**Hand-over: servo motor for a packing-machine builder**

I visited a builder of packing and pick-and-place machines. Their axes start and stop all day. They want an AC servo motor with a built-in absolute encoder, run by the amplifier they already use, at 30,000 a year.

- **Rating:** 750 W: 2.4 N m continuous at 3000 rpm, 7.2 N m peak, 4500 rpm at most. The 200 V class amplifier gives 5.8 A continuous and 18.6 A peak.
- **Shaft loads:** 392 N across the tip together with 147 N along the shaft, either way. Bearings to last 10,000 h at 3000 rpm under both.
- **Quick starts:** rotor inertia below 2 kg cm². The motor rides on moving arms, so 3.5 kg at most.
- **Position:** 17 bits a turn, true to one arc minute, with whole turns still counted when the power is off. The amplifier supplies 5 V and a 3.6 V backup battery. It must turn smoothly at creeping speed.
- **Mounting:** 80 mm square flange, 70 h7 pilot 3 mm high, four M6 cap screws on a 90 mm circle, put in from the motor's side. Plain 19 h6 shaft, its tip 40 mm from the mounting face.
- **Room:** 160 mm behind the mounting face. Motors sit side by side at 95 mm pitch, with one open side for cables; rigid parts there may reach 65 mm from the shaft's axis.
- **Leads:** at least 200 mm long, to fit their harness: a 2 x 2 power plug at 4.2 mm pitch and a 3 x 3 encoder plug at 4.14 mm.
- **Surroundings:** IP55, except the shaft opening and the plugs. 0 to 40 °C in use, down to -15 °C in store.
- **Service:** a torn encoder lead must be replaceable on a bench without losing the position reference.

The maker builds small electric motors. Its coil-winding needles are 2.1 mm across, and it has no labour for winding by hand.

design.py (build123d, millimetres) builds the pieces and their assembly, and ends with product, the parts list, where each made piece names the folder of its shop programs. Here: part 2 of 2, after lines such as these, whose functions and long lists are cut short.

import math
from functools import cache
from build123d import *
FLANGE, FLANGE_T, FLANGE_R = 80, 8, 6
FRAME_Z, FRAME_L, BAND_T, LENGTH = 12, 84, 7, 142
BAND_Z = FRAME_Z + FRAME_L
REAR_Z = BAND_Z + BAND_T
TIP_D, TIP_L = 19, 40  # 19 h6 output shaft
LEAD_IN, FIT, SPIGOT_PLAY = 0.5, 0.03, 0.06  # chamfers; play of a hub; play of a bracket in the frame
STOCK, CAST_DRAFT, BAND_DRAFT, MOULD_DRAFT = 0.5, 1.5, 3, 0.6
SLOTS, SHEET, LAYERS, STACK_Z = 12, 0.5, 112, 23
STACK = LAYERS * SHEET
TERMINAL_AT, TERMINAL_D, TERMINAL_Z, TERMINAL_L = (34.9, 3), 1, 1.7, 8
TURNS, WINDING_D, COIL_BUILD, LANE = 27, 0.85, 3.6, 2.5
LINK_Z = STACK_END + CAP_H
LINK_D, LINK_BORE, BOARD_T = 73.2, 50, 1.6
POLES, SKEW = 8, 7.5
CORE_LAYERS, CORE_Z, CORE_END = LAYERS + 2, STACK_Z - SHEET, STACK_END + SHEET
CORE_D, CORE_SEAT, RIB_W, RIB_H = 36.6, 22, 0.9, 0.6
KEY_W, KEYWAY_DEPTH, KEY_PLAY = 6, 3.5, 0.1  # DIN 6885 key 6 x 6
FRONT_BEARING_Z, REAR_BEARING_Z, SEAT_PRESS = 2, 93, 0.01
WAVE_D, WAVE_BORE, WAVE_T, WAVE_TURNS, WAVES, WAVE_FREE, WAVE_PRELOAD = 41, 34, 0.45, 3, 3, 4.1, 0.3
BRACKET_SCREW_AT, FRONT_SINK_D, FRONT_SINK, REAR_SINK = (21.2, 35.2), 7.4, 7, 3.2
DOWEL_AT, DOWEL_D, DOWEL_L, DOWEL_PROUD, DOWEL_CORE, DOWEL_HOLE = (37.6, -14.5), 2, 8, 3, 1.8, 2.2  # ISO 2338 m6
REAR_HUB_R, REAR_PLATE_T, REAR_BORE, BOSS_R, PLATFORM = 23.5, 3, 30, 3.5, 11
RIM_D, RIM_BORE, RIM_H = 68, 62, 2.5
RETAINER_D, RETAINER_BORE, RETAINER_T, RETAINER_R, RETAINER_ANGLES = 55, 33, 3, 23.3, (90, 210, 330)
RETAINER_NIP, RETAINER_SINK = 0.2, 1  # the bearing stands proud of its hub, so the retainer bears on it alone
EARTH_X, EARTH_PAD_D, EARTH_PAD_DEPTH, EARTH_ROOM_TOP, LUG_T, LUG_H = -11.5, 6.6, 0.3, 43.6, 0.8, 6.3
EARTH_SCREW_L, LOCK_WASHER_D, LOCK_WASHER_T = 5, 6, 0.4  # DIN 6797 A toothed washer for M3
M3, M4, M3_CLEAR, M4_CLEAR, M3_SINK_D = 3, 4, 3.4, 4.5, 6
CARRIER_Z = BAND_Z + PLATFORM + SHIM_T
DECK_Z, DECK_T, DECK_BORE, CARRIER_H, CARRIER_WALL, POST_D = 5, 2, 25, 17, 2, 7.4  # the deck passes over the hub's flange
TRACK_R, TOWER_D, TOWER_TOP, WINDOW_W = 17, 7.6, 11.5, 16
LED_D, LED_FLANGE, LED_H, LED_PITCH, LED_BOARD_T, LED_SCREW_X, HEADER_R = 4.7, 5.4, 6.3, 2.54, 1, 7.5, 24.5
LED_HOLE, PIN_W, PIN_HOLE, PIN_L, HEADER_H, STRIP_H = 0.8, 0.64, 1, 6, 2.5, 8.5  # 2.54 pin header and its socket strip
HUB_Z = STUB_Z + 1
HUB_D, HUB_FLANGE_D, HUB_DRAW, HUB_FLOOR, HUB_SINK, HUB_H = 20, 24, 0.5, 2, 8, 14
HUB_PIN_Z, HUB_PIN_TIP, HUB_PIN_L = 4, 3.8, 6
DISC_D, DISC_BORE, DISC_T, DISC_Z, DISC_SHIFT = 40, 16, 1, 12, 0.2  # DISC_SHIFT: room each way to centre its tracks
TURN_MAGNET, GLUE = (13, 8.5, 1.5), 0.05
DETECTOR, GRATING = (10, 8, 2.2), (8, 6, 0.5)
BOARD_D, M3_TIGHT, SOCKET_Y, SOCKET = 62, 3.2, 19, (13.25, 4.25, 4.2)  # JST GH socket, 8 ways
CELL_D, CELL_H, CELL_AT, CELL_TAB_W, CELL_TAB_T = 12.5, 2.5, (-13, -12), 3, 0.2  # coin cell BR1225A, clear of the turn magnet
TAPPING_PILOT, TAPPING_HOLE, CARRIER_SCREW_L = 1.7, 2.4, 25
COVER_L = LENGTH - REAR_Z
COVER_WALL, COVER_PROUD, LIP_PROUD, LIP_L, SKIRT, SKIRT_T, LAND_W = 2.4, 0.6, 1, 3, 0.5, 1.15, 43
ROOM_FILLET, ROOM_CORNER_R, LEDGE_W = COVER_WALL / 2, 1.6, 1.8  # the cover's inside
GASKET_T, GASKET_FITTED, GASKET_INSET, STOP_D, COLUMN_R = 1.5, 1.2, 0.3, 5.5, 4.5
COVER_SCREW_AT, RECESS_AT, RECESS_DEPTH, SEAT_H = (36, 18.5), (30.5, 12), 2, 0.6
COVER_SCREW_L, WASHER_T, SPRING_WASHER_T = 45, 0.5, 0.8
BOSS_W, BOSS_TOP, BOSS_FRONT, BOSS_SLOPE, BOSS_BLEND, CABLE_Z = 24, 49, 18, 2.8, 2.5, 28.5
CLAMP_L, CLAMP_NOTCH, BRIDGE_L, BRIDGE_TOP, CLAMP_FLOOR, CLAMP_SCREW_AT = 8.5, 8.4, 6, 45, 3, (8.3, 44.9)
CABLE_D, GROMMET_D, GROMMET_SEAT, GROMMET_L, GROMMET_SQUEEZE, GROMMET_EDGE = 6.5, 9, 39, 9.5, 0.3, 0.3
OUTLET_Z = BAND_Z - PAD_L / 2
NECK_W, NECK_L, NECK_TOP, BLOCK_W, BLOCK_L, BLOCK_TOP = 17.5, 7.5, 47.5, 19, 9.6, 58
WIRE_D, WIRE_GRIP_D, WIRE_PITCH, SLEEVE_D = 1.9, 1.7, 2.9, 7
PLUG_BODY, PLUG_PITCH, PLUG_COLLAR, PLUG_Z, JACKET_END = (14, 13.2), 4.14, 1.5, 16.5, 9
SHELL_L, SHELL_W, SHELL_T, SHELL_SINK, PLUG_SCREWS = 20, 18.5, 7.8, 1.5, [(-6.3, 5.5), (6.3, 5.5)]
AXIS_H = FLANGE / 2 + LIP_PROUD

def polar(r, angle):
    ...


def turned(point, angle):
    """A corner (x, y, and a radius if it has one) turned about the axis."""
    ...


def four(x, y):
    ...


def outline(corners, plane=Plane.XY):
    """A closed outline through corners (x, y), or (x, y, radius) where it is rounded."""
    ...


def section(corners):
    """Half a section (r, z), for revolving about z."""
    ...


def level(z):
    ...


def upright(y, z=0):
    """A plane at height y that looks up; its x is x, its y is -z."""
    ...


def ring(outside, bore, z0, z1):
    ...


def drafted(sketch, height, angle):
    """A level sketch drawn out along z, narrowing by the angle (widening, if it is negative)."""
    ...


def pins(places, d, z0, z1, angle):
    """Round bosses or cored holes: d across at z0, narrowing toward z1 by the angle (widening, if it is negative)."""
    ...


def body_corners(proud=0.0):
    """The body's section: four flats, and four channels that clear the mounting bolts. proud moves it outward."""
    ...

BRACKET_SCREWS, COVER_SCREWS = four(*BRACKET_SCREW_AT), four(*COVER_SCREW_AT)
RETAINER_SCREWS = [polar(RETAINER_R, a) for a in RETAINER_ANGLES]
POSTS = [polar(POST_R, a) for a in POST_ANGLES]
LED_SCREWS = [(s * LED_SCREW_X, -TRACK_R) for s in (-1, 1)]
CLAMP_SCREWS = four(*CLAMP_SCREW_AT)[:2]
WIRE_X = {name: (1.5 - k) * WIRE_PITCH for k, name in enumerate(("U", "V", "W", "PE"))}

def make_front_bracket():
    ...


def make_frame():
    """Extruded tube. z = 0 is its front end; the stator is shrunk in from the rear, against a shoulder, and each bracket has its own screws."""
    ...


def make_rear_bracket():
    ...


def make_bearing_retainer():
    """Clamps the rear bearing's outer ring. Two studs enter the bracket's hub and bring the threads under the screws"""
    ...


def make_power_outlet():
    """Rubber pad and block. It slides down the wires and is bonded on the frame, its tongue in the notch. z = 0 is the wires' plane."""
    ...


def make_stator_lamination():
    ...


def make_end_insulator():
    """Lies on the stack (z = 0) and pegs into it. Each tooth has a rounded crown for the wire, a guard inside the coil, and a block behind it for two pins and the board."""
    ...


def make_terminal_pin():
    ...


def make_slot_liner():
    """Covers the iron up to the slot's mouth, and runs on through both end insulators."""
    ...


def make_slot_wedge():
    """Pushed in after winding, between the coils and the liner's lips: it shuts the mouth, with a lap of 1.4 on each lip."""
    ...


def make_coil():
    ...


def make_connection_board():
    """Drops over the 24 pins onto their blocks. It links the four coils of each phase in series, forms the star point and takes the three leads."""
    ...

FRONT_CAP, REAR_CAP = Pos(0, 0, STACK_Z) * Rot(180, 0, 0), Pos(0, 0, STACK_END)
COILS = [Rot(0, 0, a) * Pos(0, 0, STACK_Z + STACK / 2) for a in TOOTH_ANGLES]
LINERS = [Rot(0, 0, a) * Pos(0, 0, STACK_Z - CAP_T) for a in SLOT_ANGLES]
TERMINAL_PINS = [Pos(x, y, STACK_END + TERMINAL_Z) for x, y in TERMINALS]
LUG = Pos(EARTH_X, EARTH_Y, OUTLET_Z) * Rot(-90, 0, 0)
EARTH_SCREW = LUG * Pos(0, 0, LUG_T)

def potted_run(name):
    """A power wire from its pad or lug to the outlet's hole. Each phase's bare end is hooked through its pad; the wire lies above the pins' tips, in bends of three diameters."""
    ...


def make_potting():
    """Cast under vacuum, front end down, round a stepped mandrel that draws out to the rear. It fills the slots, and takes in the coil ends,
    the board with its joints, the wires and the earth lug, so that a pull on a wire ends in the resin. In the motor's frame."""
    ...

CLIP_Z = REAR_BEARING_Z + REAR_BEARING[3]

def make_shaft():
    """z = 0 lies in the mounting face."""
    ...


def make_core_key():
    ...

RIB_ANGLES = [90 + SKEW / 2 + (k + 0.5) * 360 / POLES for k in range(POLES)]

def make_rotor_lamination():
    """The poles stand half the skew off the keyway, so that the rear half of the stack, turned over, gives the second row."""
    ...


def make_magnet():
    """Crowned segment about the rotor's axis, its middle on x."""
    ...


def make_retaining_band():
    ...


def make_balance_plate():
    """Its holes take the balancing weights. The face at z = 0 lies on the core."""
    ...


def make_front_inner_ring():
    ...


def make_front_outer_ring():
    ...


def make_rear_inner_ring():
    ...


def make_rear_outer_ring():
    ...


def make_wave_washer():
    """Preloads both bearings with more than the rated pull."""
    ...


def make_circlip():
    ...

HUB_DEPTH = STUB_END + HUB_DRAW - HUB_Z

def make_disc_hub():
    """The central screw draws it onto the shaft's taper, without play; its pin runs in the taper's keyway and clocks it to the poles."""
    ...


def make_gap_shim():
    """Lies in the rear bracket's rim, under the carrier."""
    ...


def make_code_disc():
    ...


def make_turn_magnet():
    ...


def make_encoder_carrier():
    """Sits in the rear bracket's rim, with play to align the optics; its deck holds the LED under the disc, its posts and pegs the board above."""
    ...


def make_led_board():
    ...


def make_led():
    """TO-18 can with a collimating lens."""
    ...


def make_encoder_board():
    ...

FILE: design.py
def slab(width, depth, height, corner=0.3):
    with BuildPart() as part:
        with BuildSketch():
            RectangleRounded(width, depth, corner)
        extrude(amount=height)
    return part.part


def make_detector():
    return slab(*DETECTOR)


def make_grating():
    return slab(*GRATING)


def pin_pair(z, width):
    with BuildSketch(level(z)) as sketch:
        with GridLocations(LED_PITCH, 0, 2, 1):
            Rectangle(width, width)
    return sketch.sketch


def make_lamp_header():
    """Stands on the LED board (z = 0)."""
    with BuildPart() as header:
        add(slab(2 * LED_PITCH, LED_PITCH, HEADER_H))
        extrude(pin_pair(-3, PIN_W), 3 + HEADER_H + PIN_L)
    return header.part


def make_lamp_socket():
    """Hangs under the encoder board (z = 0), and meets the header as the board goes on."""
    with BuildPart() as socket:
        add(slab(2 * LED_PITCH, LED_PITCH, STRIP_H))
        extrude(pin_pair(-3, PIN_W), 3)
        extrude(pin_pair(STRIP_H - PIN_L - 0.5, PIN_W - FIT), PIN_L + 0.5, mode=Mode.SUBTRACT)
        extrude(pin_pair(STRIP_H - 1, PIN_W - FIT), 1, taper=-25, mode=Mode.SUBTRACT)
    return socket.part


def make_board_socket():
    with BuildPart() as socket:
        add(slab(*SOCKET))
        with BuildSketch(level(1)):
            Rectangle(SOCKET[0] - 1.6, SOCKET[1] - 1.4)
            with Locations((0, SOCKET[1] / 2)):
                Rectangle(4, 2)
        extrude(amount=SOCKET[2], mode=Mode.SUBTRACT)
    return socket.part


def make_backup_cell():
    """Coin cell with two welded tabs, which are soldered to the encoder board (z = 0): one from its underside, one from its rim."""
    rim, low = CELL_D / 2, (Align.MIN, Align.CENTER, Align.MIN)
    with BuildPart() as cell:
        with Locations((0, 0, CELL_TAB_T)):
            Cylinder(rim, CELL_H, align=(Align.CENTER, Align.CENTER, Align.MIN))
        with Locations((-3, 0, 0)):
            Box(rim + 5, CELL_TAB_W, CELL_TAB_T, align=low)
        with Locations((-rim - 2, 0, 0)):
            Box(2.3, CELL_TAB_W, CELL_TAB_T, align=low)
        with Locations((-rim - CELL_TAB_T, 0, 0)):
            Box(CELL_TAB_T + 0.3, CELL_TAB_W, 2, align=low)
    return cell.part


def make_board_plug():
    """Its rib keys it in the socket's slot."""
    with BuildPart() as plug:
        with BuildSketch():
            Rectangle(SOCKET[0] - 1.6 + FIT, SOCKET[1] - 1.4 + FIT)
            with Locations((0, SOCKET[1] / 2 - 0.5)):
                Rectangle(3.8, 1.4)
        extrude(amount=4.7)
    return plug.part


# ================================================================ cover
def make_cover_gasket():
    with BuildPart() as gasket:
        with BuildSketch():
            add(outline(body_corners(-GASKET_INSET)))
            Circle(RIM_D / 2 + 0.2, mode=Mode.SUBTRACT)
            with Locations(*COVER_SCREWS):
                Circle(STOP_D / 2 + 0.1, mode=Mode.SUBTRACT)
        extrude(amount=GASKET_T)
    return gasket.part


def corner_blocks(x, y, radius):
    """Four blocks that reach from (x, y) out past the cover's corners."""
    with BuildSketch() as sketch:
        with Locations(*four(x + 10, y + 10)):
            RectangleRounded(20, 20, radius)
    return sketch.sketch


def cover_room():
    """The cover's inside at its mouth, between the four screw columns."""
    with BuildSketch() as sketch:
        add(outline([(x, y, max(r, ROOM_CORNER_R)) for x, y, r in body_corners(COVER_PROUD - COVER_WALL)]))
        add(corner_blocks(COVER_SCREW_AT[0] - COLUMN_R, COVER_SCREW_AT[1] - COLUMN_R, COLUMN_R), mode=Mode.SUBTRACT)
        fillet([v for v in sketch.vertices() if min(abs(abs(v.X) - COVER_SCREW_AT[0] + COLUMN_R), abs(abs(v.Y) - COVER_SCREW_AT[1] + COLUMN_R)) < 0.01
                and math.dist((abs(v.X), abs(v.Y)), COVER_SCREW_AT) > COLUMN_R + 0.1], ROOM_CORNER_R)
    return sketch.sketch


def creases(part):
    """The edges at which two faces meet at an angle."""
    sides = {}
    for face in part.faces():
        for edge in face.edges():
            sides.setdefault(edge, []).append(face.normal_at(edge @ 0.5))
    return [edge for edge, normals in sides.items() if normals[0].get_angle(normals[-1]) > 10]


def cover_hollow():
    """The cover's whole inside. A ledge carries the wall round each screw recess, and the inside corners are rounded with half the wall"""
    floor = COVER_L - COVER_WALL
    ledge = floor - RECESS_DEPTH
    with BuildPart() as hollow:
        add(drafted(level(GASKET_FITTED) * cover_room(), floor - GASKET_FITTED, MOULD_DRAFT))
        with BuildSketch(level(ledge)):
            add(corner_blocks(RECESS_AT[0] - LEDGE_W, RECESS_AT[1] - LEDGE_W, COLUMN_R))
        extrude(amount=RECESS_DEPTH, mode=Mode.SUBTRACT)
        fillet([e for e in creases(hollow.part) if e.center().Z > ledge - 0.01 and not e.is_interior], ROOM_FILLET)
    return hollow.part


COVER_SEAT = COVER_L - RECESS_DEPTH + SEAT_H
LAND_TOP = FLANGE / 2 + LIP_PROUD - 0.05
PINS_MEET = COVER_L / 2
BOSS_CORES = [(x, LAND_TOP + 0.85) for x, _ in CLAMP_SCREWS]


def cable_boss():
    """The front half of the cable boss, up to the seam; its sloping front blends into its top."""
    with BuildPart() as boss:
        for y, front, side in ((LAND_TOP - 1, BOSS_FRONT, BOSS_W / 2 + 0.25), (BOSS_TOP, BOSS_FRONT + BOSS_SLOPE, BOSS_W / 2)):
            with BuildSketch(upright(y)):
                add(outline([(-side, -CABLE_Z), (side, -CABLE_Z), (side, -front), (-side, -front)]))
        loft(ruled=True)
        fillet(boss.edges().group_by(Axis.Y)[-1].sort_by(Axis.Z)[0], BOSS_BLEND)
        fillet([e for e in boss.edges() if abs(e.center().X) > 1 and e.center().Y > LAND_TOP and e.center().Z < CABLE_Z - 0.1], 1)
    return boss.part


def make_encoder_cover():
    with BuildPart() as cover:
        extrude(outline(body_corners(COVER_PROUD), level(LIP_L)), COVER_L - LIP_L, taper=MOULD_DRAFT)
        fillet(cover.edges().group_by(Axis.Z)[-1], 0.6)
        extrude(outline(body_corners(LIP_PROUD), level(-SKIRT)), LIP_L + SKIRT, taper=MOULD_DRAFT)
        with BuildSketch(level(LIP_L)):  # raised land on top, which ends in a fine step in line with the boss's seam
            with Locations((0, LAND_TOP - 1)):
                Rectangle(LAND_W, 2)
        extrude(amount=CABLE_Z - LIP_L, taper=MOULD_DRAFT)
        add(cable_boss())
        # Recesses for the screw heads
        add([drafted(level(COVER_L) * block, -RECESS_DEPTH, 3) for block in corner_blocks(*RECESS_AT, 3).faces()], mode=Mode.SUBTRACT)
        add(pins(COVER_SCREWS, 7.4, COVER_L - RECESS_DEPTH, COVER_SEAT, 10))
        # The skirt laps the bracket, whose draft gives it play; the step behind it squeezes the gasket until the stop round each screw seats
        extrude(outline(body_corners(LIP_PROUD - SKIRT_T), level(-SKIRT)), SKIRT + GASKET_FITTED, taper=1, mode=Mode.SUBTRACT)
        add(pins(COVER_SCREWS, STOP_D, GASKET_FITTED, 0, 2))
        add(cover_hollow(), mode=Mode.SUBTRACT)
        for end in (0, COVER_L):
            add(pins(COVER_SCREWS, M3_TIGHT, PINS_MEET, end, -MOULD_DRAFT), mode=Mode.SUBTRACT)
        # The boss is cored out from the seam on both sides of the grommet's seat
        for x, y in BOSS_CORES:
            core = [(x + dx, y + dy) for dx, dy in four(2, 0.8)]
            add(drafted(outline(core, level(CABLE_Z)), BOSS_FRONT + BOSS_SLOPE + 0.6 - CABLE_Z, MOULD_DRAFT), mode=Mode.SUBTRACT)
        # Grommet seat, cable way and the pilots of the clamp's screws
        for d, low in ((GROMMET_D, GROMMET_SEAT), (CABLE_D + 0.5, FLANGE / 2 - 4)):
            add(upright(0, CABLE_Z) * pins([(0, 0)], d, low, BOSS_TOP, -MOULD_DRAFT)[0], mode=Mode.SUBTRACT)
        add(pins(CLAMP_SCREWS, TAPPING_PILOT + 0.05, CABLE_Z, CABLE_Z - 7, MOULD_DRAFT), mode=Mode.SUBTRACT)
    return cover.part


CLAMP_FOOT = FLANGE / 2 + COVER_PROUD - (CABLE_Z - LIP_L) * math.tan(math.radians(MOULD_DRAFT)) + 0.15


def make_cable_clamp():
    """The rear half of the cable boss: two ears, and a bridge that squeezes the grommet. z = 0 is the seam."""
    half, notch = BOSS_W / 2, CLAMP_NOTCH / 2
    with BuildPart() as clamp:
        add(drafted(outline([(notch, CLAMP_FOOT), (half + 0.2, CLAMP_FOOT), (half, BOSS_TOP, 0.7), (notch, BOSS_TOP, 0.4)]), CLAMP_L, MOULD_DRAFT))
        mirror(about=Plane.YZ)
        add(drafted(outline([(-notch - 1, CLAMP_FOOT), (notch + 1, CLAMP_FOOT), (notch + 1, BRIDGE_TOP), (-notch - 1, BRIDGE_TOP)]), BRIDGE_L, MOULD_DRAFT))
        with BuildSketch(upright(GROMMET_SEAT)):
            Circle(GROMMET_D / 2)
        extrude(amount=BOSS_TOP - GROMMET_SEAT, mode=Mode.SUBTRACT)
        for d, end in ((TAPPING_HOLE, 0), (4.5, CLAMP_L)):
            add(pins(CLAMP_SCREWS, d, CLAMP_FLOOR, end, -1), mode=Mode.SUBTRACT)
    return clamp.part


def make_cable_grommet():
    """Drawn free: its foot seals in the cover's wall, and boss and clamp squeeze the rest onto the cable."""
    r = GROMMET_D / 2 + GROMMET_SQUEEZE
    with BuildPart() as grommet:
        revolve(section([(CABLE_D / 2, 0), (r - GROMMET_EDGE, 0), (r, GROMMET_EDGE), (r, GROMMET_L - GROMMET_EDGE), (r - GROMMET_EDGE, GROMMET_L),
                         (CABLE_D / 2, GROMMET_L)]), Axis.Z)
    return grommet.part


# ================================================================ plugs and fasteners
def make_power_plug():
    """2 x 2 housing at 4.2 pitch (Molex 5557); the wires enter at z = 0."""
    with BuildPart() as plug:
        add(slab(9.6, 9.6, 10.6))
        add(slab(11.4, 9.6, 1.2))
        with BuildSketch(level(10.6)):
            with GridLocations(4.2, 4.2, 2, 2):
                RectangleRounded(3.7, 3.7, 0.6)
        extrude(amount=9)
        extrude(outline([(4.8, 7), (6, 7), (6.4, 1), (7.6, 1), (7.2, 15.5), (5.4, 15.5), (5.4, 14.3), (6, 14), (6, 9), (4.8, 9)], Plane.YZ), 1.8, both=True)  # latch
        for z, size, depth in ((0, 3, 5), (19.6, 2, -8)):
            with BuildSketch(level(z)):
                with GridLocations(4.2, 4.2, 2, 2):
                    Rectangle(size, size)
            extrude(amount=depth, mode=Mode.SUBTRACT)
    return plug.part


def make_encoder_plug():
    """3 x 3 housing at 4.14 pitch (Mini-Universal MATE-N-LOK); the cable clamp catches its collar, at z = 0."""
    with BuildPart() as plug:
        add(slab(*PLUG_BODY, 16))
        add(slab(PLUG_BODY[0] + 1.6, PLUG_BODY[1], PLUG_COLLAR))
        with BuildSketch(level(16)):
            with GridLocations(PLUG_PITCH, PLUG_PITCH, 3, 3):
                RectangleRounded(3.7, 3.7, 0.6)
        extrude(amount=9.5)
        extrude(outline([(6.6, 10.5), (7.8, 10.5), (8.2, 4.5), (9.4, 4.5), (9, 19.5), (7, 19.5), (7, 18.3), (7.8, 17.9), (7.8, 12.5), (6.6, 12.5)], Plane.YZ), 2, both=True)  # latch
        with BuildSketch(level(25.5)):
            with GridLocations(PLUG_PITCH, PLUG_PITCH, 3, 3):
                Circle(1.1)
        extrude(amount=-8, mode=Mode.SUBTRACT)
    return plug.part


def plug_shell(side):
    """One half of the clamp that holds the cable, which enters at z = 0, and the plug's collar."""
    half, (width, depth) = SHELL_W / 2, PLUG_BODY
    with BuildPart() as shell:
        extrude(outline([(-5, 0), (5, 0), (half, 2.5, 1), (half, SHELL_L, 0.6), (-half, SHELL_L, 0.6), (-half, 2.5, 1)], Plane.XZ), SHELL_T, dir=(0, side, 0))
        Cylinder(CABLE_D / 2, 2 * SHELL_L, mode=Mode.SUBTRACT)
        for z, length, wide in ((JACKET_END, SHELL_L, width), (PLUG_Z, PLUG_COLLAR, width + 1.6)):
            with BuildSketch(level(z)):
                Rectangle(wide, depth)
            extrude(amount=length, mode=Mode.SUBTRACT)
        with Locations(upright(SHELL_T)), Locations(*[(x, -z) for x, z in PLUG_SCREWS]):
            CounterBoreHole(1.1 if side > 0 else 1, 2.2, SHELL_SINK, 2 * SHELL_T - 1)
    return shell.part


def make_upper_plug_shell():
    return plug_shell(1)


def make_lower_plug_shell():
    return plug_shell(-1)


def make_earth_lug():
    """Crimped ring terminal for M3, bent square: its barrel stands under the earth wire's hole in the outlet."""
    reach, barrel = WIRE_X["PE"] - EARTH_X, 1.6
    with BuildPart() as lug:
        with BuildSketch():
            Circle(2.8)
            Rectangle(reach - 1.1, 2.4, align=(Align.MIN, Align.CENTER))
            Circle(M3_TIGHT / 2, mode=Mode.SUBTRACT)
        extrude(amount=LUG_T)
        with Locations((reach - 1.1, 0, 0)):
            Box(LUG_T, 2.4, 3.5, align=(Align.MAX, Align.CENTER, Align.MIN))
        with BuildSketch(level(2.5)):
            with Locations((reach, 0)):
                Circle(barrel)
                Circle(WIRE_D / 2, mode=Mode.SUBTRACT)
        extrude(amount=LUG_H - 2.5)
    return lug.part


def dowel(length):
    """ISO 2338"""
    with BuildPart() as pin:
        Cylinder(DOWEL_D / 2, length, align=(Align.CENTER, Align.CENTER, Align.MIN))
        chamfer(pin.edges().filter_by(GeomType.CIRCLE), 0.2)
    return pin.part


def cap_screw(d, length):
    """ISO 4762"""
    head, key = {3: (5.5, 2.5), 4: (7, 3)}[d]
    with BuildPart() as screw:
        revolve(section([(0, -length), (0.38 * d, -length), (d / 2, 0.12 * d - length), (d / 2, 0), (head / 2, 0), (head / 2, 0.9 * d), (head / 2 - 0.1 * d, d), (0, d)]), Axis.Z)
        with BuildSketch(level(d)):
            RegularPolygon(key / 2, 6, major_radius=False)
        extrude(amount=-0.55 * d, mode=Mode.SUBTRACT)
    return screw.part


def pan_screw(d, length, pointed=False):
    """ISO 7045, or a tapping screw with the same head."""
    head, high = {2: (4, 1.6), 2.2: (4.2, 1.8), 3: (5.6, 2.4)}[d]
    tip = [(0.1 * d, -length), (d / 2, 0.8 * d - length)] if pointed else [(0.38 * d, -length), (d / 2, 0.12 * d - length)]
    with BuildPart() as screw:
        revolve(section([(0, -length), *tip, (d / 2, 0), (head / 2, 0), (head / 2, high, 0.55 * high), (0, high)]), Axis.Z)
        for turn in (0, 90):
            with BuildSketch(level(high)):
                Rectangle(d, 0.25 * d, rotation=turn)
            extrude(amount=-0.55 * high, taper=5, mode=Mode.SUBTRACT)
    return screw.part


def make_cover_screw():
    """Pan head screw with its captive flat and spring washers; z = 0 is the flat washer's face."""
    washers = WASHER_T + SPRING_WASHER_T
    with BuildPart() as screw:
        add(Pos(0, 0, washers) * pan_screw(M3, COVER_SCREW_L))
        revolve(ring(7, M3 - 1, 0, WASHER_T), Axis.Z)
        revolve(ring(6.2, M3 - 1, WASHER_T, washers), Axis.Z, 352)
    return screw.part


def make_carrier_screw():
    """Pan head screw with its captive flat washer; z = 0 is the washer's face."""
    with BuildPart() as screw:
        add(Pos(0, 0, WASHER_T) * pan_screw(M3, CARRIER_SCREW_L))
        revolve(ring(7, M3 - 1, 0, WASHER_T), Axis.Z)
    return screw.part


def make_earth_screw():
    """Pan head screw with its captive toothed washer; z = 0 is the washer's face."""
    with BuildPart() as screw:
        with BuildSketch():
            Circle(LOCK_WASHER_D / 2)
            with PolarLocations(LOCK_WASHER_D / 2, 6):
                Rectangle(1.4, 1.2, mode=Mode.SUBTRACT)
        extrude(amount=LOCK_WASHER_T)
        add(Pos(0, 0, LOCK_WASHER_T) * pan_screw(M3, EARTH_SCREW_L))
    return screw.part


# ================================================================ places and leads
MOTOR = Location(Plane((0, 0, AXIS_H), x_dir=(0, 1, 0), z_dir=(1, 0, 0)))
OVER = Rot(0, 180, 0)
POWER_PLUG = Location(Plane((-73.5, 0, 44), z_dir=(7.2, 0, -17.2), x_dir=(17.2, -6, 7.2)))
ENCODER_PLUG = Location(Plane((-44.5, 26, 33), z_dir=(-28.4, -15, -26.8), x_dir=(26.8, 0, -28.4)))
BOARD_Z = CARRIER_Z + CARRIER_H
MAGNETS = [(STACK_Z + row * STACK / 2, rib + 180 / POLES - row * SKEW) for row in (0, 1) for rib in RIB_ANGLES]
CORES = {"red": 7, "black": 8, "orange": 3, "blue": 1, "purple": 2, "yellow": 4, "white": 5, "green": 9}  # +5 V, 0 V, BAT, MR, MRR, MD, MDR, shield
SLEEVE_PATH = [(86, 0, 110), (75, 0, 121), (54, 0, 137), (30, 0, 150), (7, 0, 159), (-14, 0, 162), (-36, 0, 158), (-57, 0, 148), (-73, 0, 131),
               (-82, 0, 107), (-83, 0, 81), (-79.5, 0, 61), (-75.5, 0, 49)]
CABLE_PATH = [(124, 2, 110.5), (113, 6, 118.5), (92, 13, 124.5), (68, 21, 127), (41, 29, 127.5), (19, 36, 123.5), (2, 42, 112), (-13, 45, 91), (-27, 41, 65)]


def at(z, x=0, y=0):
    """A place in the motor's frame."""
    return MOTOR * Pos(x, y, z)


def spot(place, point, way=None):
    """A cable's point, and its direction there if it has one, given in a piece's frame."""
    p = (place * Pos(*point)).position
    return p, way and (place * Pos(Vector(point) + Vector(way))).position - p


def cable(d, finish, points):
    """Where a point has no direction, the cable runs on from the point before to the point after."""
    points = [p if isinstance(p[0], Vector) else (Vector(p), None) for p in points]
    ways = [way or (points[min(k + 1, len(points) - 1)][0] - p).normalized() + (p - points[k - 1][0] if k else points[1][0] - p).normalized()
            if k < len(points) - 1 or way else p - points[k - 1][0] for k, (p, way) in enumerate(points)]
    return {"d": d, "finish": finish, "through": [["stator", [round(v, 2) for v in p], [round(v, 3) for v in way.normalized()]] for (p, _), way in zip(points, ways)]}


def sleeve_points(steps=16):
    path = Edge.make_spline([Vector(p) for p in SLEEVE_PATH])
    return [(path @ (k / steps), path % (k / steps)) for k in range(steps + 1)]


def power_wire(name, finish, pin):
    """From its pad or lug through the outlet and the sleeve to its way in the plug."""
    run, steps = potted_run(name), 1 if name == "PE" else 6
    start = [spot(MOTOR, tuple(run @ (k / steps)), tuple(run % (k / steps))) for k in range(steps + 1)]
    sleeve, inside, side = sleeve_points(), [], Vector(0, -1, 0)
    for k, (p, way) in enumerate(sleeve):  # the four lie two by two, and make half a twist on their way
        across, aside = turned([s * WIRE_D / 2 for s in pin], 180 * (1 - k / (len(sleeve) - 1)))
        inside.append((p + side.cross(way) * across + side * aside, way))
    return cable(WIRE_D, finish, [*start, spot(MOTOR, (WIRE_X[name], BLOCK_TOP + 1, OUTLET_Z), (0, 1, 0)), *inside,
                                  spot(POWER_PLUG, (2.1 * pin[0], 2.1 * pin[1], 0), (0, 0, 1)), spot(POWER_PLUG, (2.1 * pin[0], 2.1 * pin[1], 4), (0, 0, 1))])


def encoder_core(k, finish):
    """From the end of the cable's jacket to way k of the board's plug."""
    dx, dz = polar(1.8, 180 - 45 * k if k < 4 else 45 * k + 45)
    way_x, top = (k - 3.5) * 1.25, BOARD_Z + BOARD_T + 5.7
    return cable(0.9, finish, [spot(MOTOR, (dx, FLANGE / 2 - 4, REAR_Z + CABLE_Z + dz), (0, -1, 0)), spot(MOTOR, (way_x, SOCKET_Y + 5, top + 5), (0, -1, 0)),
                               spot(MOTOR, (way_x, SOCKET_Y, top), (0, 0, -1))])


def plug_core(way, finish):
    """From the other end of the jacket to its way, 1 to 9, of the encoder plug."""
    x, y = (way - 1) % 3 - 1, (way - 1) // 3 - 1
    return cable(0.9, finish, [spot(ENCODER_PLUG, (pitch * x, pitch * y, z), (0, 0, 1)) for pitch, z in ((1.3, JACKET_END), (PLUG_PITCH, PLUG_Z))])


def names(piece, count, first=1):
    return [f"{piece}-{k}" for k in range(first, first + count)]


if __name__ == "__main__":
    stator_lamination, rotor_lamination, magnet, balance_plate = make_stator_lamination(), make_rotor_lamination(), make_magnet(), make_balance_plate()
    front_screw, rear_screw, retainer_screw, bracket_dowel = cap_screw(M4, 16), cap_screw(M3, 12), cap_screw(M3, 16), dowel(DOWEL_L)
    carrier_screw, cover_screw = make_carrier_screw(), make_cover_screw()
    led_screw, clamp_screw, plug_screw = pan_screw(2.2, 6.5, True), pan_screw(2.2, 9.5, True), pan_screw(2, 12)
    assembly = Compound(children=[
        at(FRAME_Z) * make_frame(),  # Frame-1
        at(0) * make_front_bracket(),  # Front bracket-1
        at(BAND_Z) * make_rear_bracket(),  # Rear bracket-1
        *[at(FRONT_SINK, *p) * OVER * front_screw for p in BRACKET_SCREWS],  # Front bracket screw
        *[at(REAR_Z - REAR_SINK, *p) * rear_screw for p in BRACKET_SCREWS],  # Rear bracket screw
        *[at(z, *DOWEL_AT) * bracket_dowel for z in (FRAME_Z - DOWEL_PROUD, BAND_Z + DOWEL_PROUD - DOWEL_L)],  # Bracket dowel
        *[at(STACK_Z + k * SHEET) * stator_lamination for k in range(LAYERS)],  # Stator lamination
        *[MOTOR * place * make_end_insulator() for place in (FRONT_CAP, REAR_CAP)],  # End insulator
        *[MOTOR * place * make_slot_liner() for place in LINERS],  # Slot liner
        *[MOTOR * place * make_coil() for place in COILS],  # Coil
        *[MOTOR * place * make_slot_wedge() for place in LINERS],  # Slot wedge
        *[MOTOR * place * make_terminal_pin() for place in TERMINAL_PINS],  # Terminal pin
        at(LINK_Z) * make_connection_board(),  # Connection board-1
        at(0) * make_potting(),  # Potting-1
        at(OUTLET_Z) * make_power_outlet(),  # Power outlet-1
        MOTOR * LUG * make_earth_lug(),  # Earth lug-1
        MOTOR * EARTH_SCREW * make_earth_screw(),  # Earth screw-1
        at(0) * make_shaft(),  # Shaft-1
        at(STACK_Z + STACK / 2, 0, CORE_SEAT / 2 - KEYWAY_DEPTH) * make_core_key(),  # Core key-1
        *[(at(CORE_Z + k * SHEET) if k < CORE_LAYERS / 2 else at(CORE_Z + (k + 1) * SHEET) * OVER) * rotor_lamination for k in range(CORE_LAYERS)],  # Rotor lamination
        *[at(z) * Rot(0, 0, angle) * magnet for z, angle in MAGNETS],  # Magnet
        at(STACK_Z) * make_retaining_band(),  # Retaining band-1
        *[place * balance_plate for place in (at(CORE_Z) * OVER, at(CORE_END))],  # Balance plate
        at(FRONT_BEARING_Z) * make_front_inner_ring(),  # Front inner ring-1
        at(FRONT_BEARING_Z) * make_front_outer_ring(),  # Front outer ring-1
        at(-WAVE_PRELOAD / 2) * make_wave_washer(),  # Wave washer-1
        at(REAR_BEARING_Z) * make_rear_inner_ring(),  # Rear inner ring-1
        at(REAR_BEARING_Z) * make_rear_outer_ring(),  # Rear outer ring-1
        at(CLIP_Z) * make_circlip(),  # Circlip-1
        at(REAR_BEARING_Z - RETAINER_T) * make_bearing_retainer(),  # Bearing retainer-1
        *[at(BAND_Z + PLATFORM - RETAINER_SINK, *p) * retainer_screw for p in RETAINER_SCREWS],  # Retainer screw
        at(BAND_Z + PLATFORM) * make_gap_shim(),  # Gap shim-1
        at(CARRIER_Z) * make_encoder_carrier(),  # Encoder carrier-1
        at(CARRIER_Z + DECK_Z - LED_BOARD_T) * make_led_board(),  # LED board-1
        at(CARRIER_Z + DECK_Z, 0, -TRACK_R) * make_led(),  # Encoder LED-1
        at(CARRIER_Z + DECK_Z, 0, -HEADER_R) * make_lamp_header(),  # Lamp header-1
        *[at(CARRIER_Z + DECK_Z - LED_BOARD_T, *p) * OVER * led_screw for p in LED_SCREWS],  # LED board screw
        at(HUB_Z) * make_disc_hub(),  # Disc hub-1
        at(HUB_Z + HUB_PIN_Z, 0, HUB_PIN_TIP) * Rot(-90, 0, 0) * dowel(HUB_PIN_L),  # Hub pin-1
        at(HUB_Z + DISC_Z) * make_code_disc(),  # Code disc-1
        at(HUB_Z + HUB_H - TURN_MAGNET[2]) * make_turn_magnet(),  # Turn magnet-1
        at(HUB_Z + HUB_DEPTH + HUB_FLOOR) * cap_screw(M4, 10),  # Hub screw-1
        at(BOARD_Z) * make_encoder_board(),  # Encoder board-1
        at(BOARD_Z - DETECTOR[2], 0, -TRACK_R) * make_detector(),  # Detector-1
        at(BOARD_Z - DETECTOR[2] - GRATING[2], 0, -TRACK_R) * make_grating(),  # Grating-1
        at(BOARD_Z, 0, -HEADER_R) * OVER * make_lamp_socket(),  # Lamp socket-1
        at(BOARD_Z + BOARD_T, 0, SOCKET_Y) * make_board_socket(),  # Board socket-1
        at(BOARD_Z + BOARD_T + 1, 0, SOCKET_Y) * make_board_plug(),  # Board plug-1
        at(BOARD_Z + BOARD_T, *CELL_AT) * make_backup_cell(),  # Backup cell-1
        *[at(BOARD_Z + BOARD_T, *p) * carrier_screw for p in POSTS],  # Carrier screw
        at(REAR_Z) * make_cover_gasket(),  # Cover gasket-1
        at(REAR_Z) * make_encoder_cover(),  # Encoder cover-1
        *[at(REAR_Z + COVER_SEAT, *p) * cover_screw for p in COVER_SCREWS],  # Cover screw
        at(REAR_Z + CABLE_Z, 0, GROMMET_SEAT) * Rot(-90, 0, 0) * make_cable_grommet(),  # Cable grommet-1
        at(REAR_Z + CABLE_Z) * make_cable_clamp(),  # Cable clamp-1
        *[at(REAR_Z + CABLE_Z + CLAMP_FLOOR, *p) * clamp_screw for p in CLAMP_SCREWS],  # Clamp screw
        POWER_PLUG * make_power_plug(),  # Power plug-1
        ENCODER_PLUG * make_lower_plug_shell(),  # Lower plug shell-1
        ENCODER_PLUG * make_upper_plug_shell(),  # Upper plug shell-1
        ENCODER_PLUG * Pos(0, 0, PLUG_Z) * make_encoder_plug(),  # Encoder plug-1
        *[ENCODER_PLUG * Pos(x, SHELL_T - SHELL_SINK, z) * Rot(-90, 0, 0) * plug_screw for x, z in PLUG_SCREWS],  # Plug screw
    ])

    stators, rotors, magnets = names("Stator lamination", LAYERS), names("Rotor lamination", CORE_LAYERS), names("Magnet", 2 * POLES)
    coils, liners, wedges, terminals = names("Coil", SLOTS), names("Slot liner", SLOTS), names("Slot wedge", SLOTS), names("Terminal pin", 2 * SLOTS)
    REAR, FRONT, UP = [1, 0, 0], [-1, 0, 0], [0, 0, 1]
    plug_up = list(spot(ENCODER_PLUG, (0, 0, 0), (0, 1, 0))[1])

    def put(copies, way, travel):
        return {"put": [copies] if isinstance(copies, str) else copies, "from": way, "travel": travel}

    product = {
        "name": "AC servo motor, 750 W, 80 mm flange",
        "yearly": 30000,
        "pieces": {
            "Frame": {"folder": "frame", "material": "aluminium 6063-T6", "finish": "#38383b paint"},
            "Front bracket": {"folder": "front_bracket", "material": "aluminium A380", "finish": "aluminium"},

            "Rear bracket": {"folder": "rear_bracket", "material": "aluminium A380", "finish": "#202023 paint"},
            "Stator lamination": {"folder": "stator_lamination", "material": "electrical steel M400-50A", "finish": "steel"},
            "End insulator": {"folder": "end_insulator", "material": "PPS-GF40", "finish": "black plastic"},
            "Slot liner": {"folder": "slot_liner", "material": "PET", "finish": "white plastic"},
            "Slot wedge": {"folder": "slot_wedge", "material": "PET", "finish": "white plastic"},
            "Connection board": {"folder": "connection_board", "material": "FR4", "finish": "green plastic"},
            "Power outlet": {"folder": "power_outlet", "material": "rubber NBR", "finish": "#2c2c2f rubber"},
            "Shaft": {"folder": "shaft", "material": "steel C45", "finish": "steel"},
            "Rotor lamination": {"folder": "rotor_lamination", "material": "electrical steel M400-50A", "finish": "steel"},
            "Balance plate": {"folder": "balance_plate", "material": "brass C360", "finish": "brass"},
            "Bearing retainer": {"folder": "bearing_retainer", "material": "steel DC01", "finish": "zinc steel"},
            "Gap shim": {"folder": "gap_shim", "material": "stainless steel 304", "finish": "stainless steel"},
            "Encoder carrier": {"folder": "encoder_carrier", "material": "PPS-GF40", "finish": "black plastic"},
            "LED board": {"folder": "led_board", "material": "FR4", "finish": "green plastic"},
            "Disc hub": {"folder": "disc_hub", "material": "aluminium 6061-T6", "finish": "aluminium"},
            "Encoder board": {"folder": "encoder_board", "material": "FR4", "finish": "green plastic"},
            "Cover gasket": {"folder": "cover_gasket", "material": "rubber NBR", "finish": "black rubber"},
            "Encoder cover": {"folder": "encoder_cover", "material": "PBT-GF30 V0", "finish": "#17181c plastic"},
            "Cable clamp": {"folder": "cable_clamp", "material": "PBT-GF30 V0", "finish": "#17181c plastic"},
            "Cable grommet": {"folder": "cable_grommet", "material": "rubber NBR", "finish": "black rubber"},
            "Coil": {"bought": f"enamelled copper winding wire {WINDING_D} mm, grade 2, class F, 4 m for {TURNS} turns, 0.12 ohm", "material": "copper", "finish": "copper", "grams": 21},
            "Terminal pin": {"bought": f"bobbin terminal pin {TERMINAL_D} x {TERMINAL_L}, tinned", "material": "phosphor bronze", "finish": "tin", "grams": 0.05},
            "Potting": {"bought": "filled epoxy potting resin, class F", "material": "epoxy resin", "finish": "dark grey plastic", "grams": 90},
            "Magnet": {"bought": "sintered NdFeB arc magnet N42SH, 28 x 14 x 3.5, nickel plated", "material": "NdFeB", "finish": "nickel steel", "grams": 8.4},
            "Retaining band": {"bought": "resin-impregnated glass banding tape 0.2 mm", "material": "glass fibre", "finish": "clear", "grams": 2.9},
            "Core key": {"bought": "parallel key DIN 6885 A 6x6x56", "material": "steel C45", "finish": "steel", "grams": 15.5},
            # Both bearings are ordered with two rubber seals (2RS), greased for life
            "Front inner ring": {"bought": "BEARING 6004"},
            "Front outer ring": {"bought": "BEARING 6004"},
            "Rear inner ring": {"bought": "BEARING 6203"},
            "Rear outer ring": {"bought": "BEARING 6203"},
            "Wave washer": {"bought": f"bearing preload wave washer {WAVE_D} x {WAVE_BORE}, {WAVE_TURNS} nested turns of {WAVE_T} with {WAVES} waves, {WAVE_FREE} high, 195 N at {FRONT_BEARING_Z} mm",
                            "material": "spring steel", "finish": "blackened steel", "grams": 4.4, "flexible": True},
            "Circlip": {"bought": "circlip DIN 471 17x1", "material": "spring steel", "finish": "blackened steel", "grams": 0.8, "flexible": True},
            "Earth lug": {"bought": "crimp ring terminal 1.25-3, bent 90 degrees, tinned", "material": "copper", "finish": "tin", "grams": 0.4},
            "Encoder LED": {"bought": "infrared LED 850 nm 20 mA, TO-18 with collimating lens", "material": "glass", "finish": "brass", "grams": 0.3},
            "Lamp header": {"bought": "pin header 1 x 2, 2.54 pitch, 3 A", "material": "PBT-GF30", "finish": "black plastic", "grams": 0.1},
            "Lamp socket": {"bought": "socket strip 1 x 2, 2.54 pitch, 3 A", "material": "PBT-GF30", "finish": "black plastic", "grams": 0.2},
            "Code disc": {"bought": "chromium-on-glass absolute code disc 40 x 16 x 1, 17 bit", "material": "glass", "finish": "clear", "grams": 2.6},
            "Turn magnet": {"bought": "ring magnet 13 x 8.5 x 1.5, magnetised across", "material": "NdFeB", "finish": "nickel steel", "grams": 0.9},
            "Detector": {"bought": "encoder photodiode array with amplifiers, 3.3 V, LCC 10 x 8", "material": "ceramic", "finish": "brass", "grams": 0.5},
            "Grating": {"bought": "chromium-on-glass index grating 8 x 6 x 0.5", "material": "glass", "finish": "clear", "grams": 0.1},
            "Board socket": {"bought": "JST GH socket BM08B-GHS, 8 ways, 1 A", "material": "PA6", "finish": "ivory plastic", "grams": 0.3},
            "Board plug": {"bought": "JST GH plug GHR-08V with crimp contacts, 1 A", "material": "PBT-GF30", "finish": "white plastic", "grams": 0.2},
            "Backup cell": {"bought": "lithium coin cell BR1225A, 3 V, 48 mAh, high-temperature type with solder tabs", "material": "steel", "finish": "nickel steel", "grams": 0.8},
            "Power plug": {"bought": "power plug Molex 5557-04R with four crimp contacts, 600 V 9 A", "material": "PA6", "finish": "#e6e3d6 plastic", "grams": 2},
            "Encoder plug": {"bought": "encoder plug AMP 1-172169-9 with eight crimp contacts", "material": "PA6", "finish": "black plastic", "grams": 4},
            "Upper plug shell": {"bought": "plug cable clamp MTI-0002, upper shell", "material": "PA6", "finish": "black plastic", "grams": 2},
            "Lower plug shell": {"bought": "plug cable clamp MTI-0002, lower shell", "material": "PA6", "finish": "black plastic", "grams": 2,
                                 "threads": [{"male": False, "d": 2, "pitch": 0.4, "from": [x, 0, z], "to": [x, 1 - SHELL_T, z]} for x, z in PLUG_SCREWS]},
            "Plug screw": {"bought": "ISO7045 M2x12", "finish": "brass"},
            "Front bracket screw": {"bought": "ISO4762 M4x16"},
            "Rear bracket screw": {"bought": "ISO4762 M3x12"},
            "Bracket dowel": {"bought": f"ISO2338 {DOWEL_D}x{DOWEL_L}"},
            "Hub pin": {"bought": f"ISO2338 {DOWEL_D}x{HUB_PIN_L}"},
            "Retainer screw": {"bought": "ISO4762 M3x16"},
            "Hub screw": {"bought": "ISO4762 M4x10"},
            "Earth screw": {"bought": f"pan head screw with captive toothed lock washer, DIN 6900-4 M3 x {EARTH_SCREW_L}", "material": "steel", "finish": "zinc steel", "grams": 0.8,
                            "threads": [{"male": True, "d": M3, "pitch": 0.5, "from": [0, 0, 0], "to": [0, 0, LOCK_WASHER_T - EARTH_SCREW_L]}]},
            "Carrier screw": {"bought": f"pan head screw with captive flat washer, DIN 6900-1 M3 x {CARRIER_SCREW_L}", "material": "steel", "finish": "zinc steel", "grams": 1.7,
                              "threads": [{"male": True, "d": M3, "pitch": 0.5, "from": [0, 0, 0], "to": [0, 0, WASHER_T - CARRIER_SCREW_L]}]},
            "Cover screw": {"bought": f"pan head screw with captive spring and flat washers, JIS B 1188 M3 x {COVER_SCREW_L}", "material": "steel", "finish": "nickel steel", "grams": 2.9,
                            "threads": [{"male": True, "d": M3, "pitch": 0.5, "from": [0, 0, 0], "to": [0, 0, WASHER_T + SPRING_WASHER_T - COVER_SCREW_L]}]},
            "LED board screw": {"bought": "TAPPING 2.2x6.5"},
            "Clamp screw": {"bought": "TAPPING 2.2x9.5"},
        },
        "bodies": {"stator": ["Frame-1"],
                   "rotor": ["Shaft-1", "Core key-1", *rotors, *magnets, "Retaining band-1", *names("Balance plate", 2), "Front inner ring-1", "Rear inner ring-1",
                             "Circlip-1", "Disc hub-1", "Hub pin-1", "Code disc-1", "Turn magnet-1", "Hub screw-1"]},
        "joins": [
            *[[a, b, "glue"] for stack in (stators, rotors) for a, b in zip(stack, stack[1:])],  # baked bonding varnish
            # The whole stack is shrunk in wet with heat-curing epoxy, which still carries its heat to the frame when that grows; its nose takes the torque
            *[[stators[k], "Frame-1", "press"] for k in (0, LAYERS // 2, -1)],
            *[[pin, "Frame-1", "press"] for pin in names("Bracket dowel", 2)], ["Hub pin-1", "Disc hub-1", "press"],
            *[[rotors[k], "Shaft-1", "glue"] for k in (0, CORE_LAYERS // 2, -1)],  # retaining compound fills the play of the whole core and its key
            *[[pin, "End insulator-2", "glue"] for pin in terminals],
            *[[pin, copy, "solder"] for k, pin in enumerate(terminals) for copy in (coils[k // 2], "Connection board-1")],
            *[[coil, "End insulator-1", "tie"] for coil in coils],  # wound round the tooth and both insulators
            *[["Potting-1", copy, "glue"] for copy in ("Frame-1", "Power outlet-1", *names("End insulator", 2), *wedges)],
            ["Power outlet-1", "Frame-1", "glue"],  # adhesive sealant, also on its face toward the rear bracket
            *[[plate, "Shaft-1", "press"] for plate in names("Balance plate", 2)],
            *[[m, rotors[round((z + STACK / 4 - CORE_Z) / SHEET)], "glue"] for m, (z, _) in zip(magnets, MAGNETS)],  # each is glued over its whole length
            ["Retaining band-1", "Magnet-1", "tie"],  # wound round all sixteen and cured
            ["Front inner ring-1", "Shaft-1", "press"], ["Rear inner ring-1", "Shaft-1", "press"], ["Circlip-1", "Shaft-1", "snap"],
            ["Code disc-1", "Disc hub-1", "glue"], ["Turn magnet-1", "Disc hub-1", "glue"], ["Grating-1", "Detector-1", "glue"],
            *[[copy, "LED board-1", "solder"] for copy in ("Encoder LED-1", "Lamp header-1")],
            *[[copy, "Encoder board-1", "solder"] for copy in ("Detector-1", "Board socket-1", "Lamp socket-1", "Backup cell-1")],
            ["Lamp header-1", "Lamp socket-1", "press"],  # only the spring contacts grip, and it pulls apart by hand
            ["Board plug-1", "Board socket-1", "press"],  # it latches, and a finger frees it
            # Removable thread lock. The brackets lie on the frame metal to metal, with anaerobic sealant, and their screws earth them
            *[[screw, "Frame-1", "glue"] for screw in names("Front bracket screw", 4) + names("Rear bracket screw", 4)],
            *[[screw, "Rear bracket-1", "glue"] for screw in names("Carrier screw", 3)],
            *[[screw, "Bearing retainer-1", "glue"] for screw in names("Retainer screw", 3)], ["Hub screw-1", "Shaft-1", "glue"],
        ],
        "joints": [{"name": "shaft", "type": "hinge", "on": "stator", "moves": "rotor", "at": [0, 0, AXIS_H], "axis": REAR}],
        # 4 x 27 turns a phase, 0.48 ohm cold, give when warm 2.5 N m at 5.8 A and 7.6 N m at 18.6 A, of which iron and seals take 0.1; 125 V at 4500 rpm
        "drives": [{"joint": "shaft", "by": ["Coil-1", "Magnet-1"], "rated": 2.4, "peak": 7.2, "speed": 27000, "brake": False}],
        "tools": [{"on": "Shaft-1", "at": [-TIP_L, 0, AXIS_H], "payload_kg": 40}],
        # Rails, all from the separate servo amplifier, which also holds the fuses, the overload trip, the stop circuit and the dynamic brake:
        #   U, V, W  200 V class, up to 103 V at 3000 rpm, 5.8 A (18.6 A peak): power plug 1, 2, 3 > red, white, black wires > connection board > pins > coils, in star
        #   PE       power plug 4 > green and yellow wire > earth lug on bare metal of the frame
        #   +5 V     0.1 A: encoder plug > cable > board socket > 3.3 V regulator > detector, amplifiers, line driver; lamp socket > LED board
        #   BAT      3.6 V, 20 uA: encoder plug > cable > board socket > diodes, which prefer +5 V > backup capacitor, second regulator > controller, turn sensors
        #   CELL     3 V, 20 uA with the lead cut: backup cell > switch, closed once an amplifier first powers the motor > the same diodes, which take it last
        #   MR, MRR (request) and MD, MDR (position): RS-422 pairs between line driver and amplifier, each with a TVS array at the socket; the shield ends in the socket
        "cables": [
            power_wire("U", "red plastic", (1, 1)), power_wire("V", "white plastic", (-1, 1)), power_wire("W", "black plastic", (1, -1)), power_wire("PE", "#5aa02c plastic", (-1, -1)),
            cable(SLEEVE_D, "black rubber", sleeve_points()),
            cable(CABLE_D, "black rubber", [spot(MOTOR, (0, FLANGE / 2 - 4, REAR_Z + CABLE_Z), (0, 1, 0)), spot(MOTOR, (0, BOSS_TOP + 1, REAR_Z + CABLE_Z), (0, 1, 0)),
                                            *CABLE_PATH, spot(ENCODER_PLUG, (0, 0, -1), (0, 0, 1)), spot(ENCODER_PLUG, (0, 0, JACKET_END), (0, 0, 1))]),
            *[encoder_core(k, f"{colour} plastic") for k, colour in enumerate(CORES)],
            *[plug_core(way, f"{colour} plastic") for colour, way in CORES.items()],
        ],
        # The encoder cable is threaded through grommet and cover before its contacts go into the board plug; with the clamp off, the cover slides along it.
        # The phase wires are soldered to the board on the bench, and follow the stator into the frame's open notch; all four are potted in.
        "order": [
            {"group": "stator", "steps": [
                {"group": "terminals", "steps": [{"put": ["End insulator-2"]}, put(terminals, REAR, 12)]},
                {"put": [stators[0]]}, *[put(copy, REAR, 10) for copy in stators[1:]],
                put(liners, REAR, 65), put("End insulator-1", FRONT, 15), put("@terminals", REAR, 15),
                {"put": coils, "in_place": "wound"}, put(wedges, REAR, 75), put("Connection board-1", REAR, 10)]},
            {"group": "front bracket", "steps": [{"put": ["Front bracket-1"]}, put("Wave washer-1", REAR, 25)]},
            {"group": "rotor", "steps": [
                {"put": ["Shaft-1"]}, put("Balance plate-1", REAR, 100), put("Core key-1", UP, 20), *[put(copy, REAR, 100) for copy in rotors], put("Balance plate-2", REAR, 45),
                *[put(copy, [0, *polar(1, angle)], 15) for copy, (_, angle) in zip(magnets, MAGNETS)], {"put": ["Retaining band-1"], "in_place": "wound"},
                put(["Front inner ring-1", "Front outer ring-1"], FRONT, 65),
                put("Bearing retainer-1", REAR, 35), put(["Rear inner ring-1", "Rear outer ring-1"], REAR, 30), put("Circlip-1", REAR, 20),
                put("Rear bracket-1", REAR, 35), put(names("Retainer screw", 3), REAR, 30)]},
            {"group": "carrier", "steps": [
                {"group": "lamp", "steps": [{"put": ["LED board-1"]}, put("Encoder LED-1", REAR, 10), put("Lamp header-1", REAR, 10)]},
                {"put": ["Encoder carrier-1"]}, put("@lamp", FRONT, 20), put(names("LED board screw", 2), FRONT, 15)]},
            {"group": "hub", "steps": [{"put": ["Disc hub-1"]}, put("Hub pin-1", UP, 12), put("Turn magnet-1", REAR, 10)]},  # the magnet's north pole toward the pin
            {"group": "board", "steps": [{"put": ["Encoder board-1"]}, put("Board socket-1", REAR, 10), put("Backup cell-1", REAR, 10), put("Lamp socket-1", FRONT, 10),
                                         put("Detector-1", FRONT, 10), put("Grating-1", FRONT, 10)]},
            {"group": "encoder plug", "steps": [{"put": ["Lower plug shell-1"]}, put("Encoder plug-1", plug_up, 15), put("Upper plug shell-1", plug_up, 15),
                                                put(names("Plug screw", 2), plug_up, 20)]},
            {"put": ["Frame-1"]}, put("@stator", REAR, 90), put("Bracket dowel-1", FRONT, 15), put("Bracket dowel-2", REAR, 15),
            put("Earth lug-1", UP, 15), put("Earth screw-1", UP, 25), put("Power outlet-1", UP, 35), {"put": ["Potting-1"], "in_place": "poured"},
            put("@front bracket", FRONT, 50), put(names("Front bracket screw", 4), FRONT, 80),
            # A jig holds the shaft by both its centres against the magnets' pull, until the front bearing is in its seat
            put("@rotor", REAR, 190), put(names("Rear bracket screw", 4), REAR, 230),
            # The hub's screw is tightened to 1 N m. The disc's seat is then gauged from the bracket's platform, and the shim is chosen to it
            put("@hub", REAR, 260), put("Hub screw-1", REAR, 280), put("Gap shim-1", REAR, 305), put("@carrier", REAR, 320),
            # The disc is laid in UV adhesive on the tightened hub, its zero toward the pin. It is nudged under a camera while the shaft turns
            # in its own bearings, until its tracks run true within 0.003, and is then cured
            put("Code disc-1", REAR, 335),
            # Board and carrier are slid to the best sine and cosine signals before the screws are tightened. With the rotor held by direct current,
            # the angle that is left between zero and poles is then stored in the controller
            put("@board", REAR, 355), put(names("Carrier screw", 3), REAR, 385),
            put("Cover gasket-1", REAR, 415), put("Board plug-1", REAR, 375), put("Encoder cover-1", REAR, 435), put(names("Cover screw", 4), REAR, 490),
            put("Cable grommet-1", UP, 30), put("Cable clamp-1", REAR, 455), put(names("Clamp screw", 2), REAR, 475),
            put("@encoder plug", UP, 75), put("Power plug-1", UP, 100),
        ],
        "show": [{"move": {"shaft": 90}, "seconds": 0.6}, {"move": {"shaft": 180}, "seconds": 0.6}, {"move": {"shaft": 360}, "seconds": 0.8},
                 {"move": {"shaft": 0}, "seconds": 1}, {"move": {"shaft": 2160}, "seconds": 3, "steady": True}],
        "stands": False,
        "mounted": ["Front bracket-1"],
        "part_of": "servo axis, with its amplifier",
        # IP55 leaves out the shaft passage and the plugs: the plain motor has no oil seal
        "spec": {"grams": 3000, "volts": 200, "watts": 750, "ip": 55, "mates": [["Front bracket-1", "PCD 90"]],
                 "loads": [{"on": "Shaft-1", "newtons": 392, "way": [0, 0, -1], "at": [-TIP_L, 0, AXIS_H]},
                           {"on": "Shaft-1", "newtons": 147, "way": REAR, "at": [-TIP_L, 0, AXIS_H]}, {"joint": "shaft", "newton_metres": 7.2}]},
    }
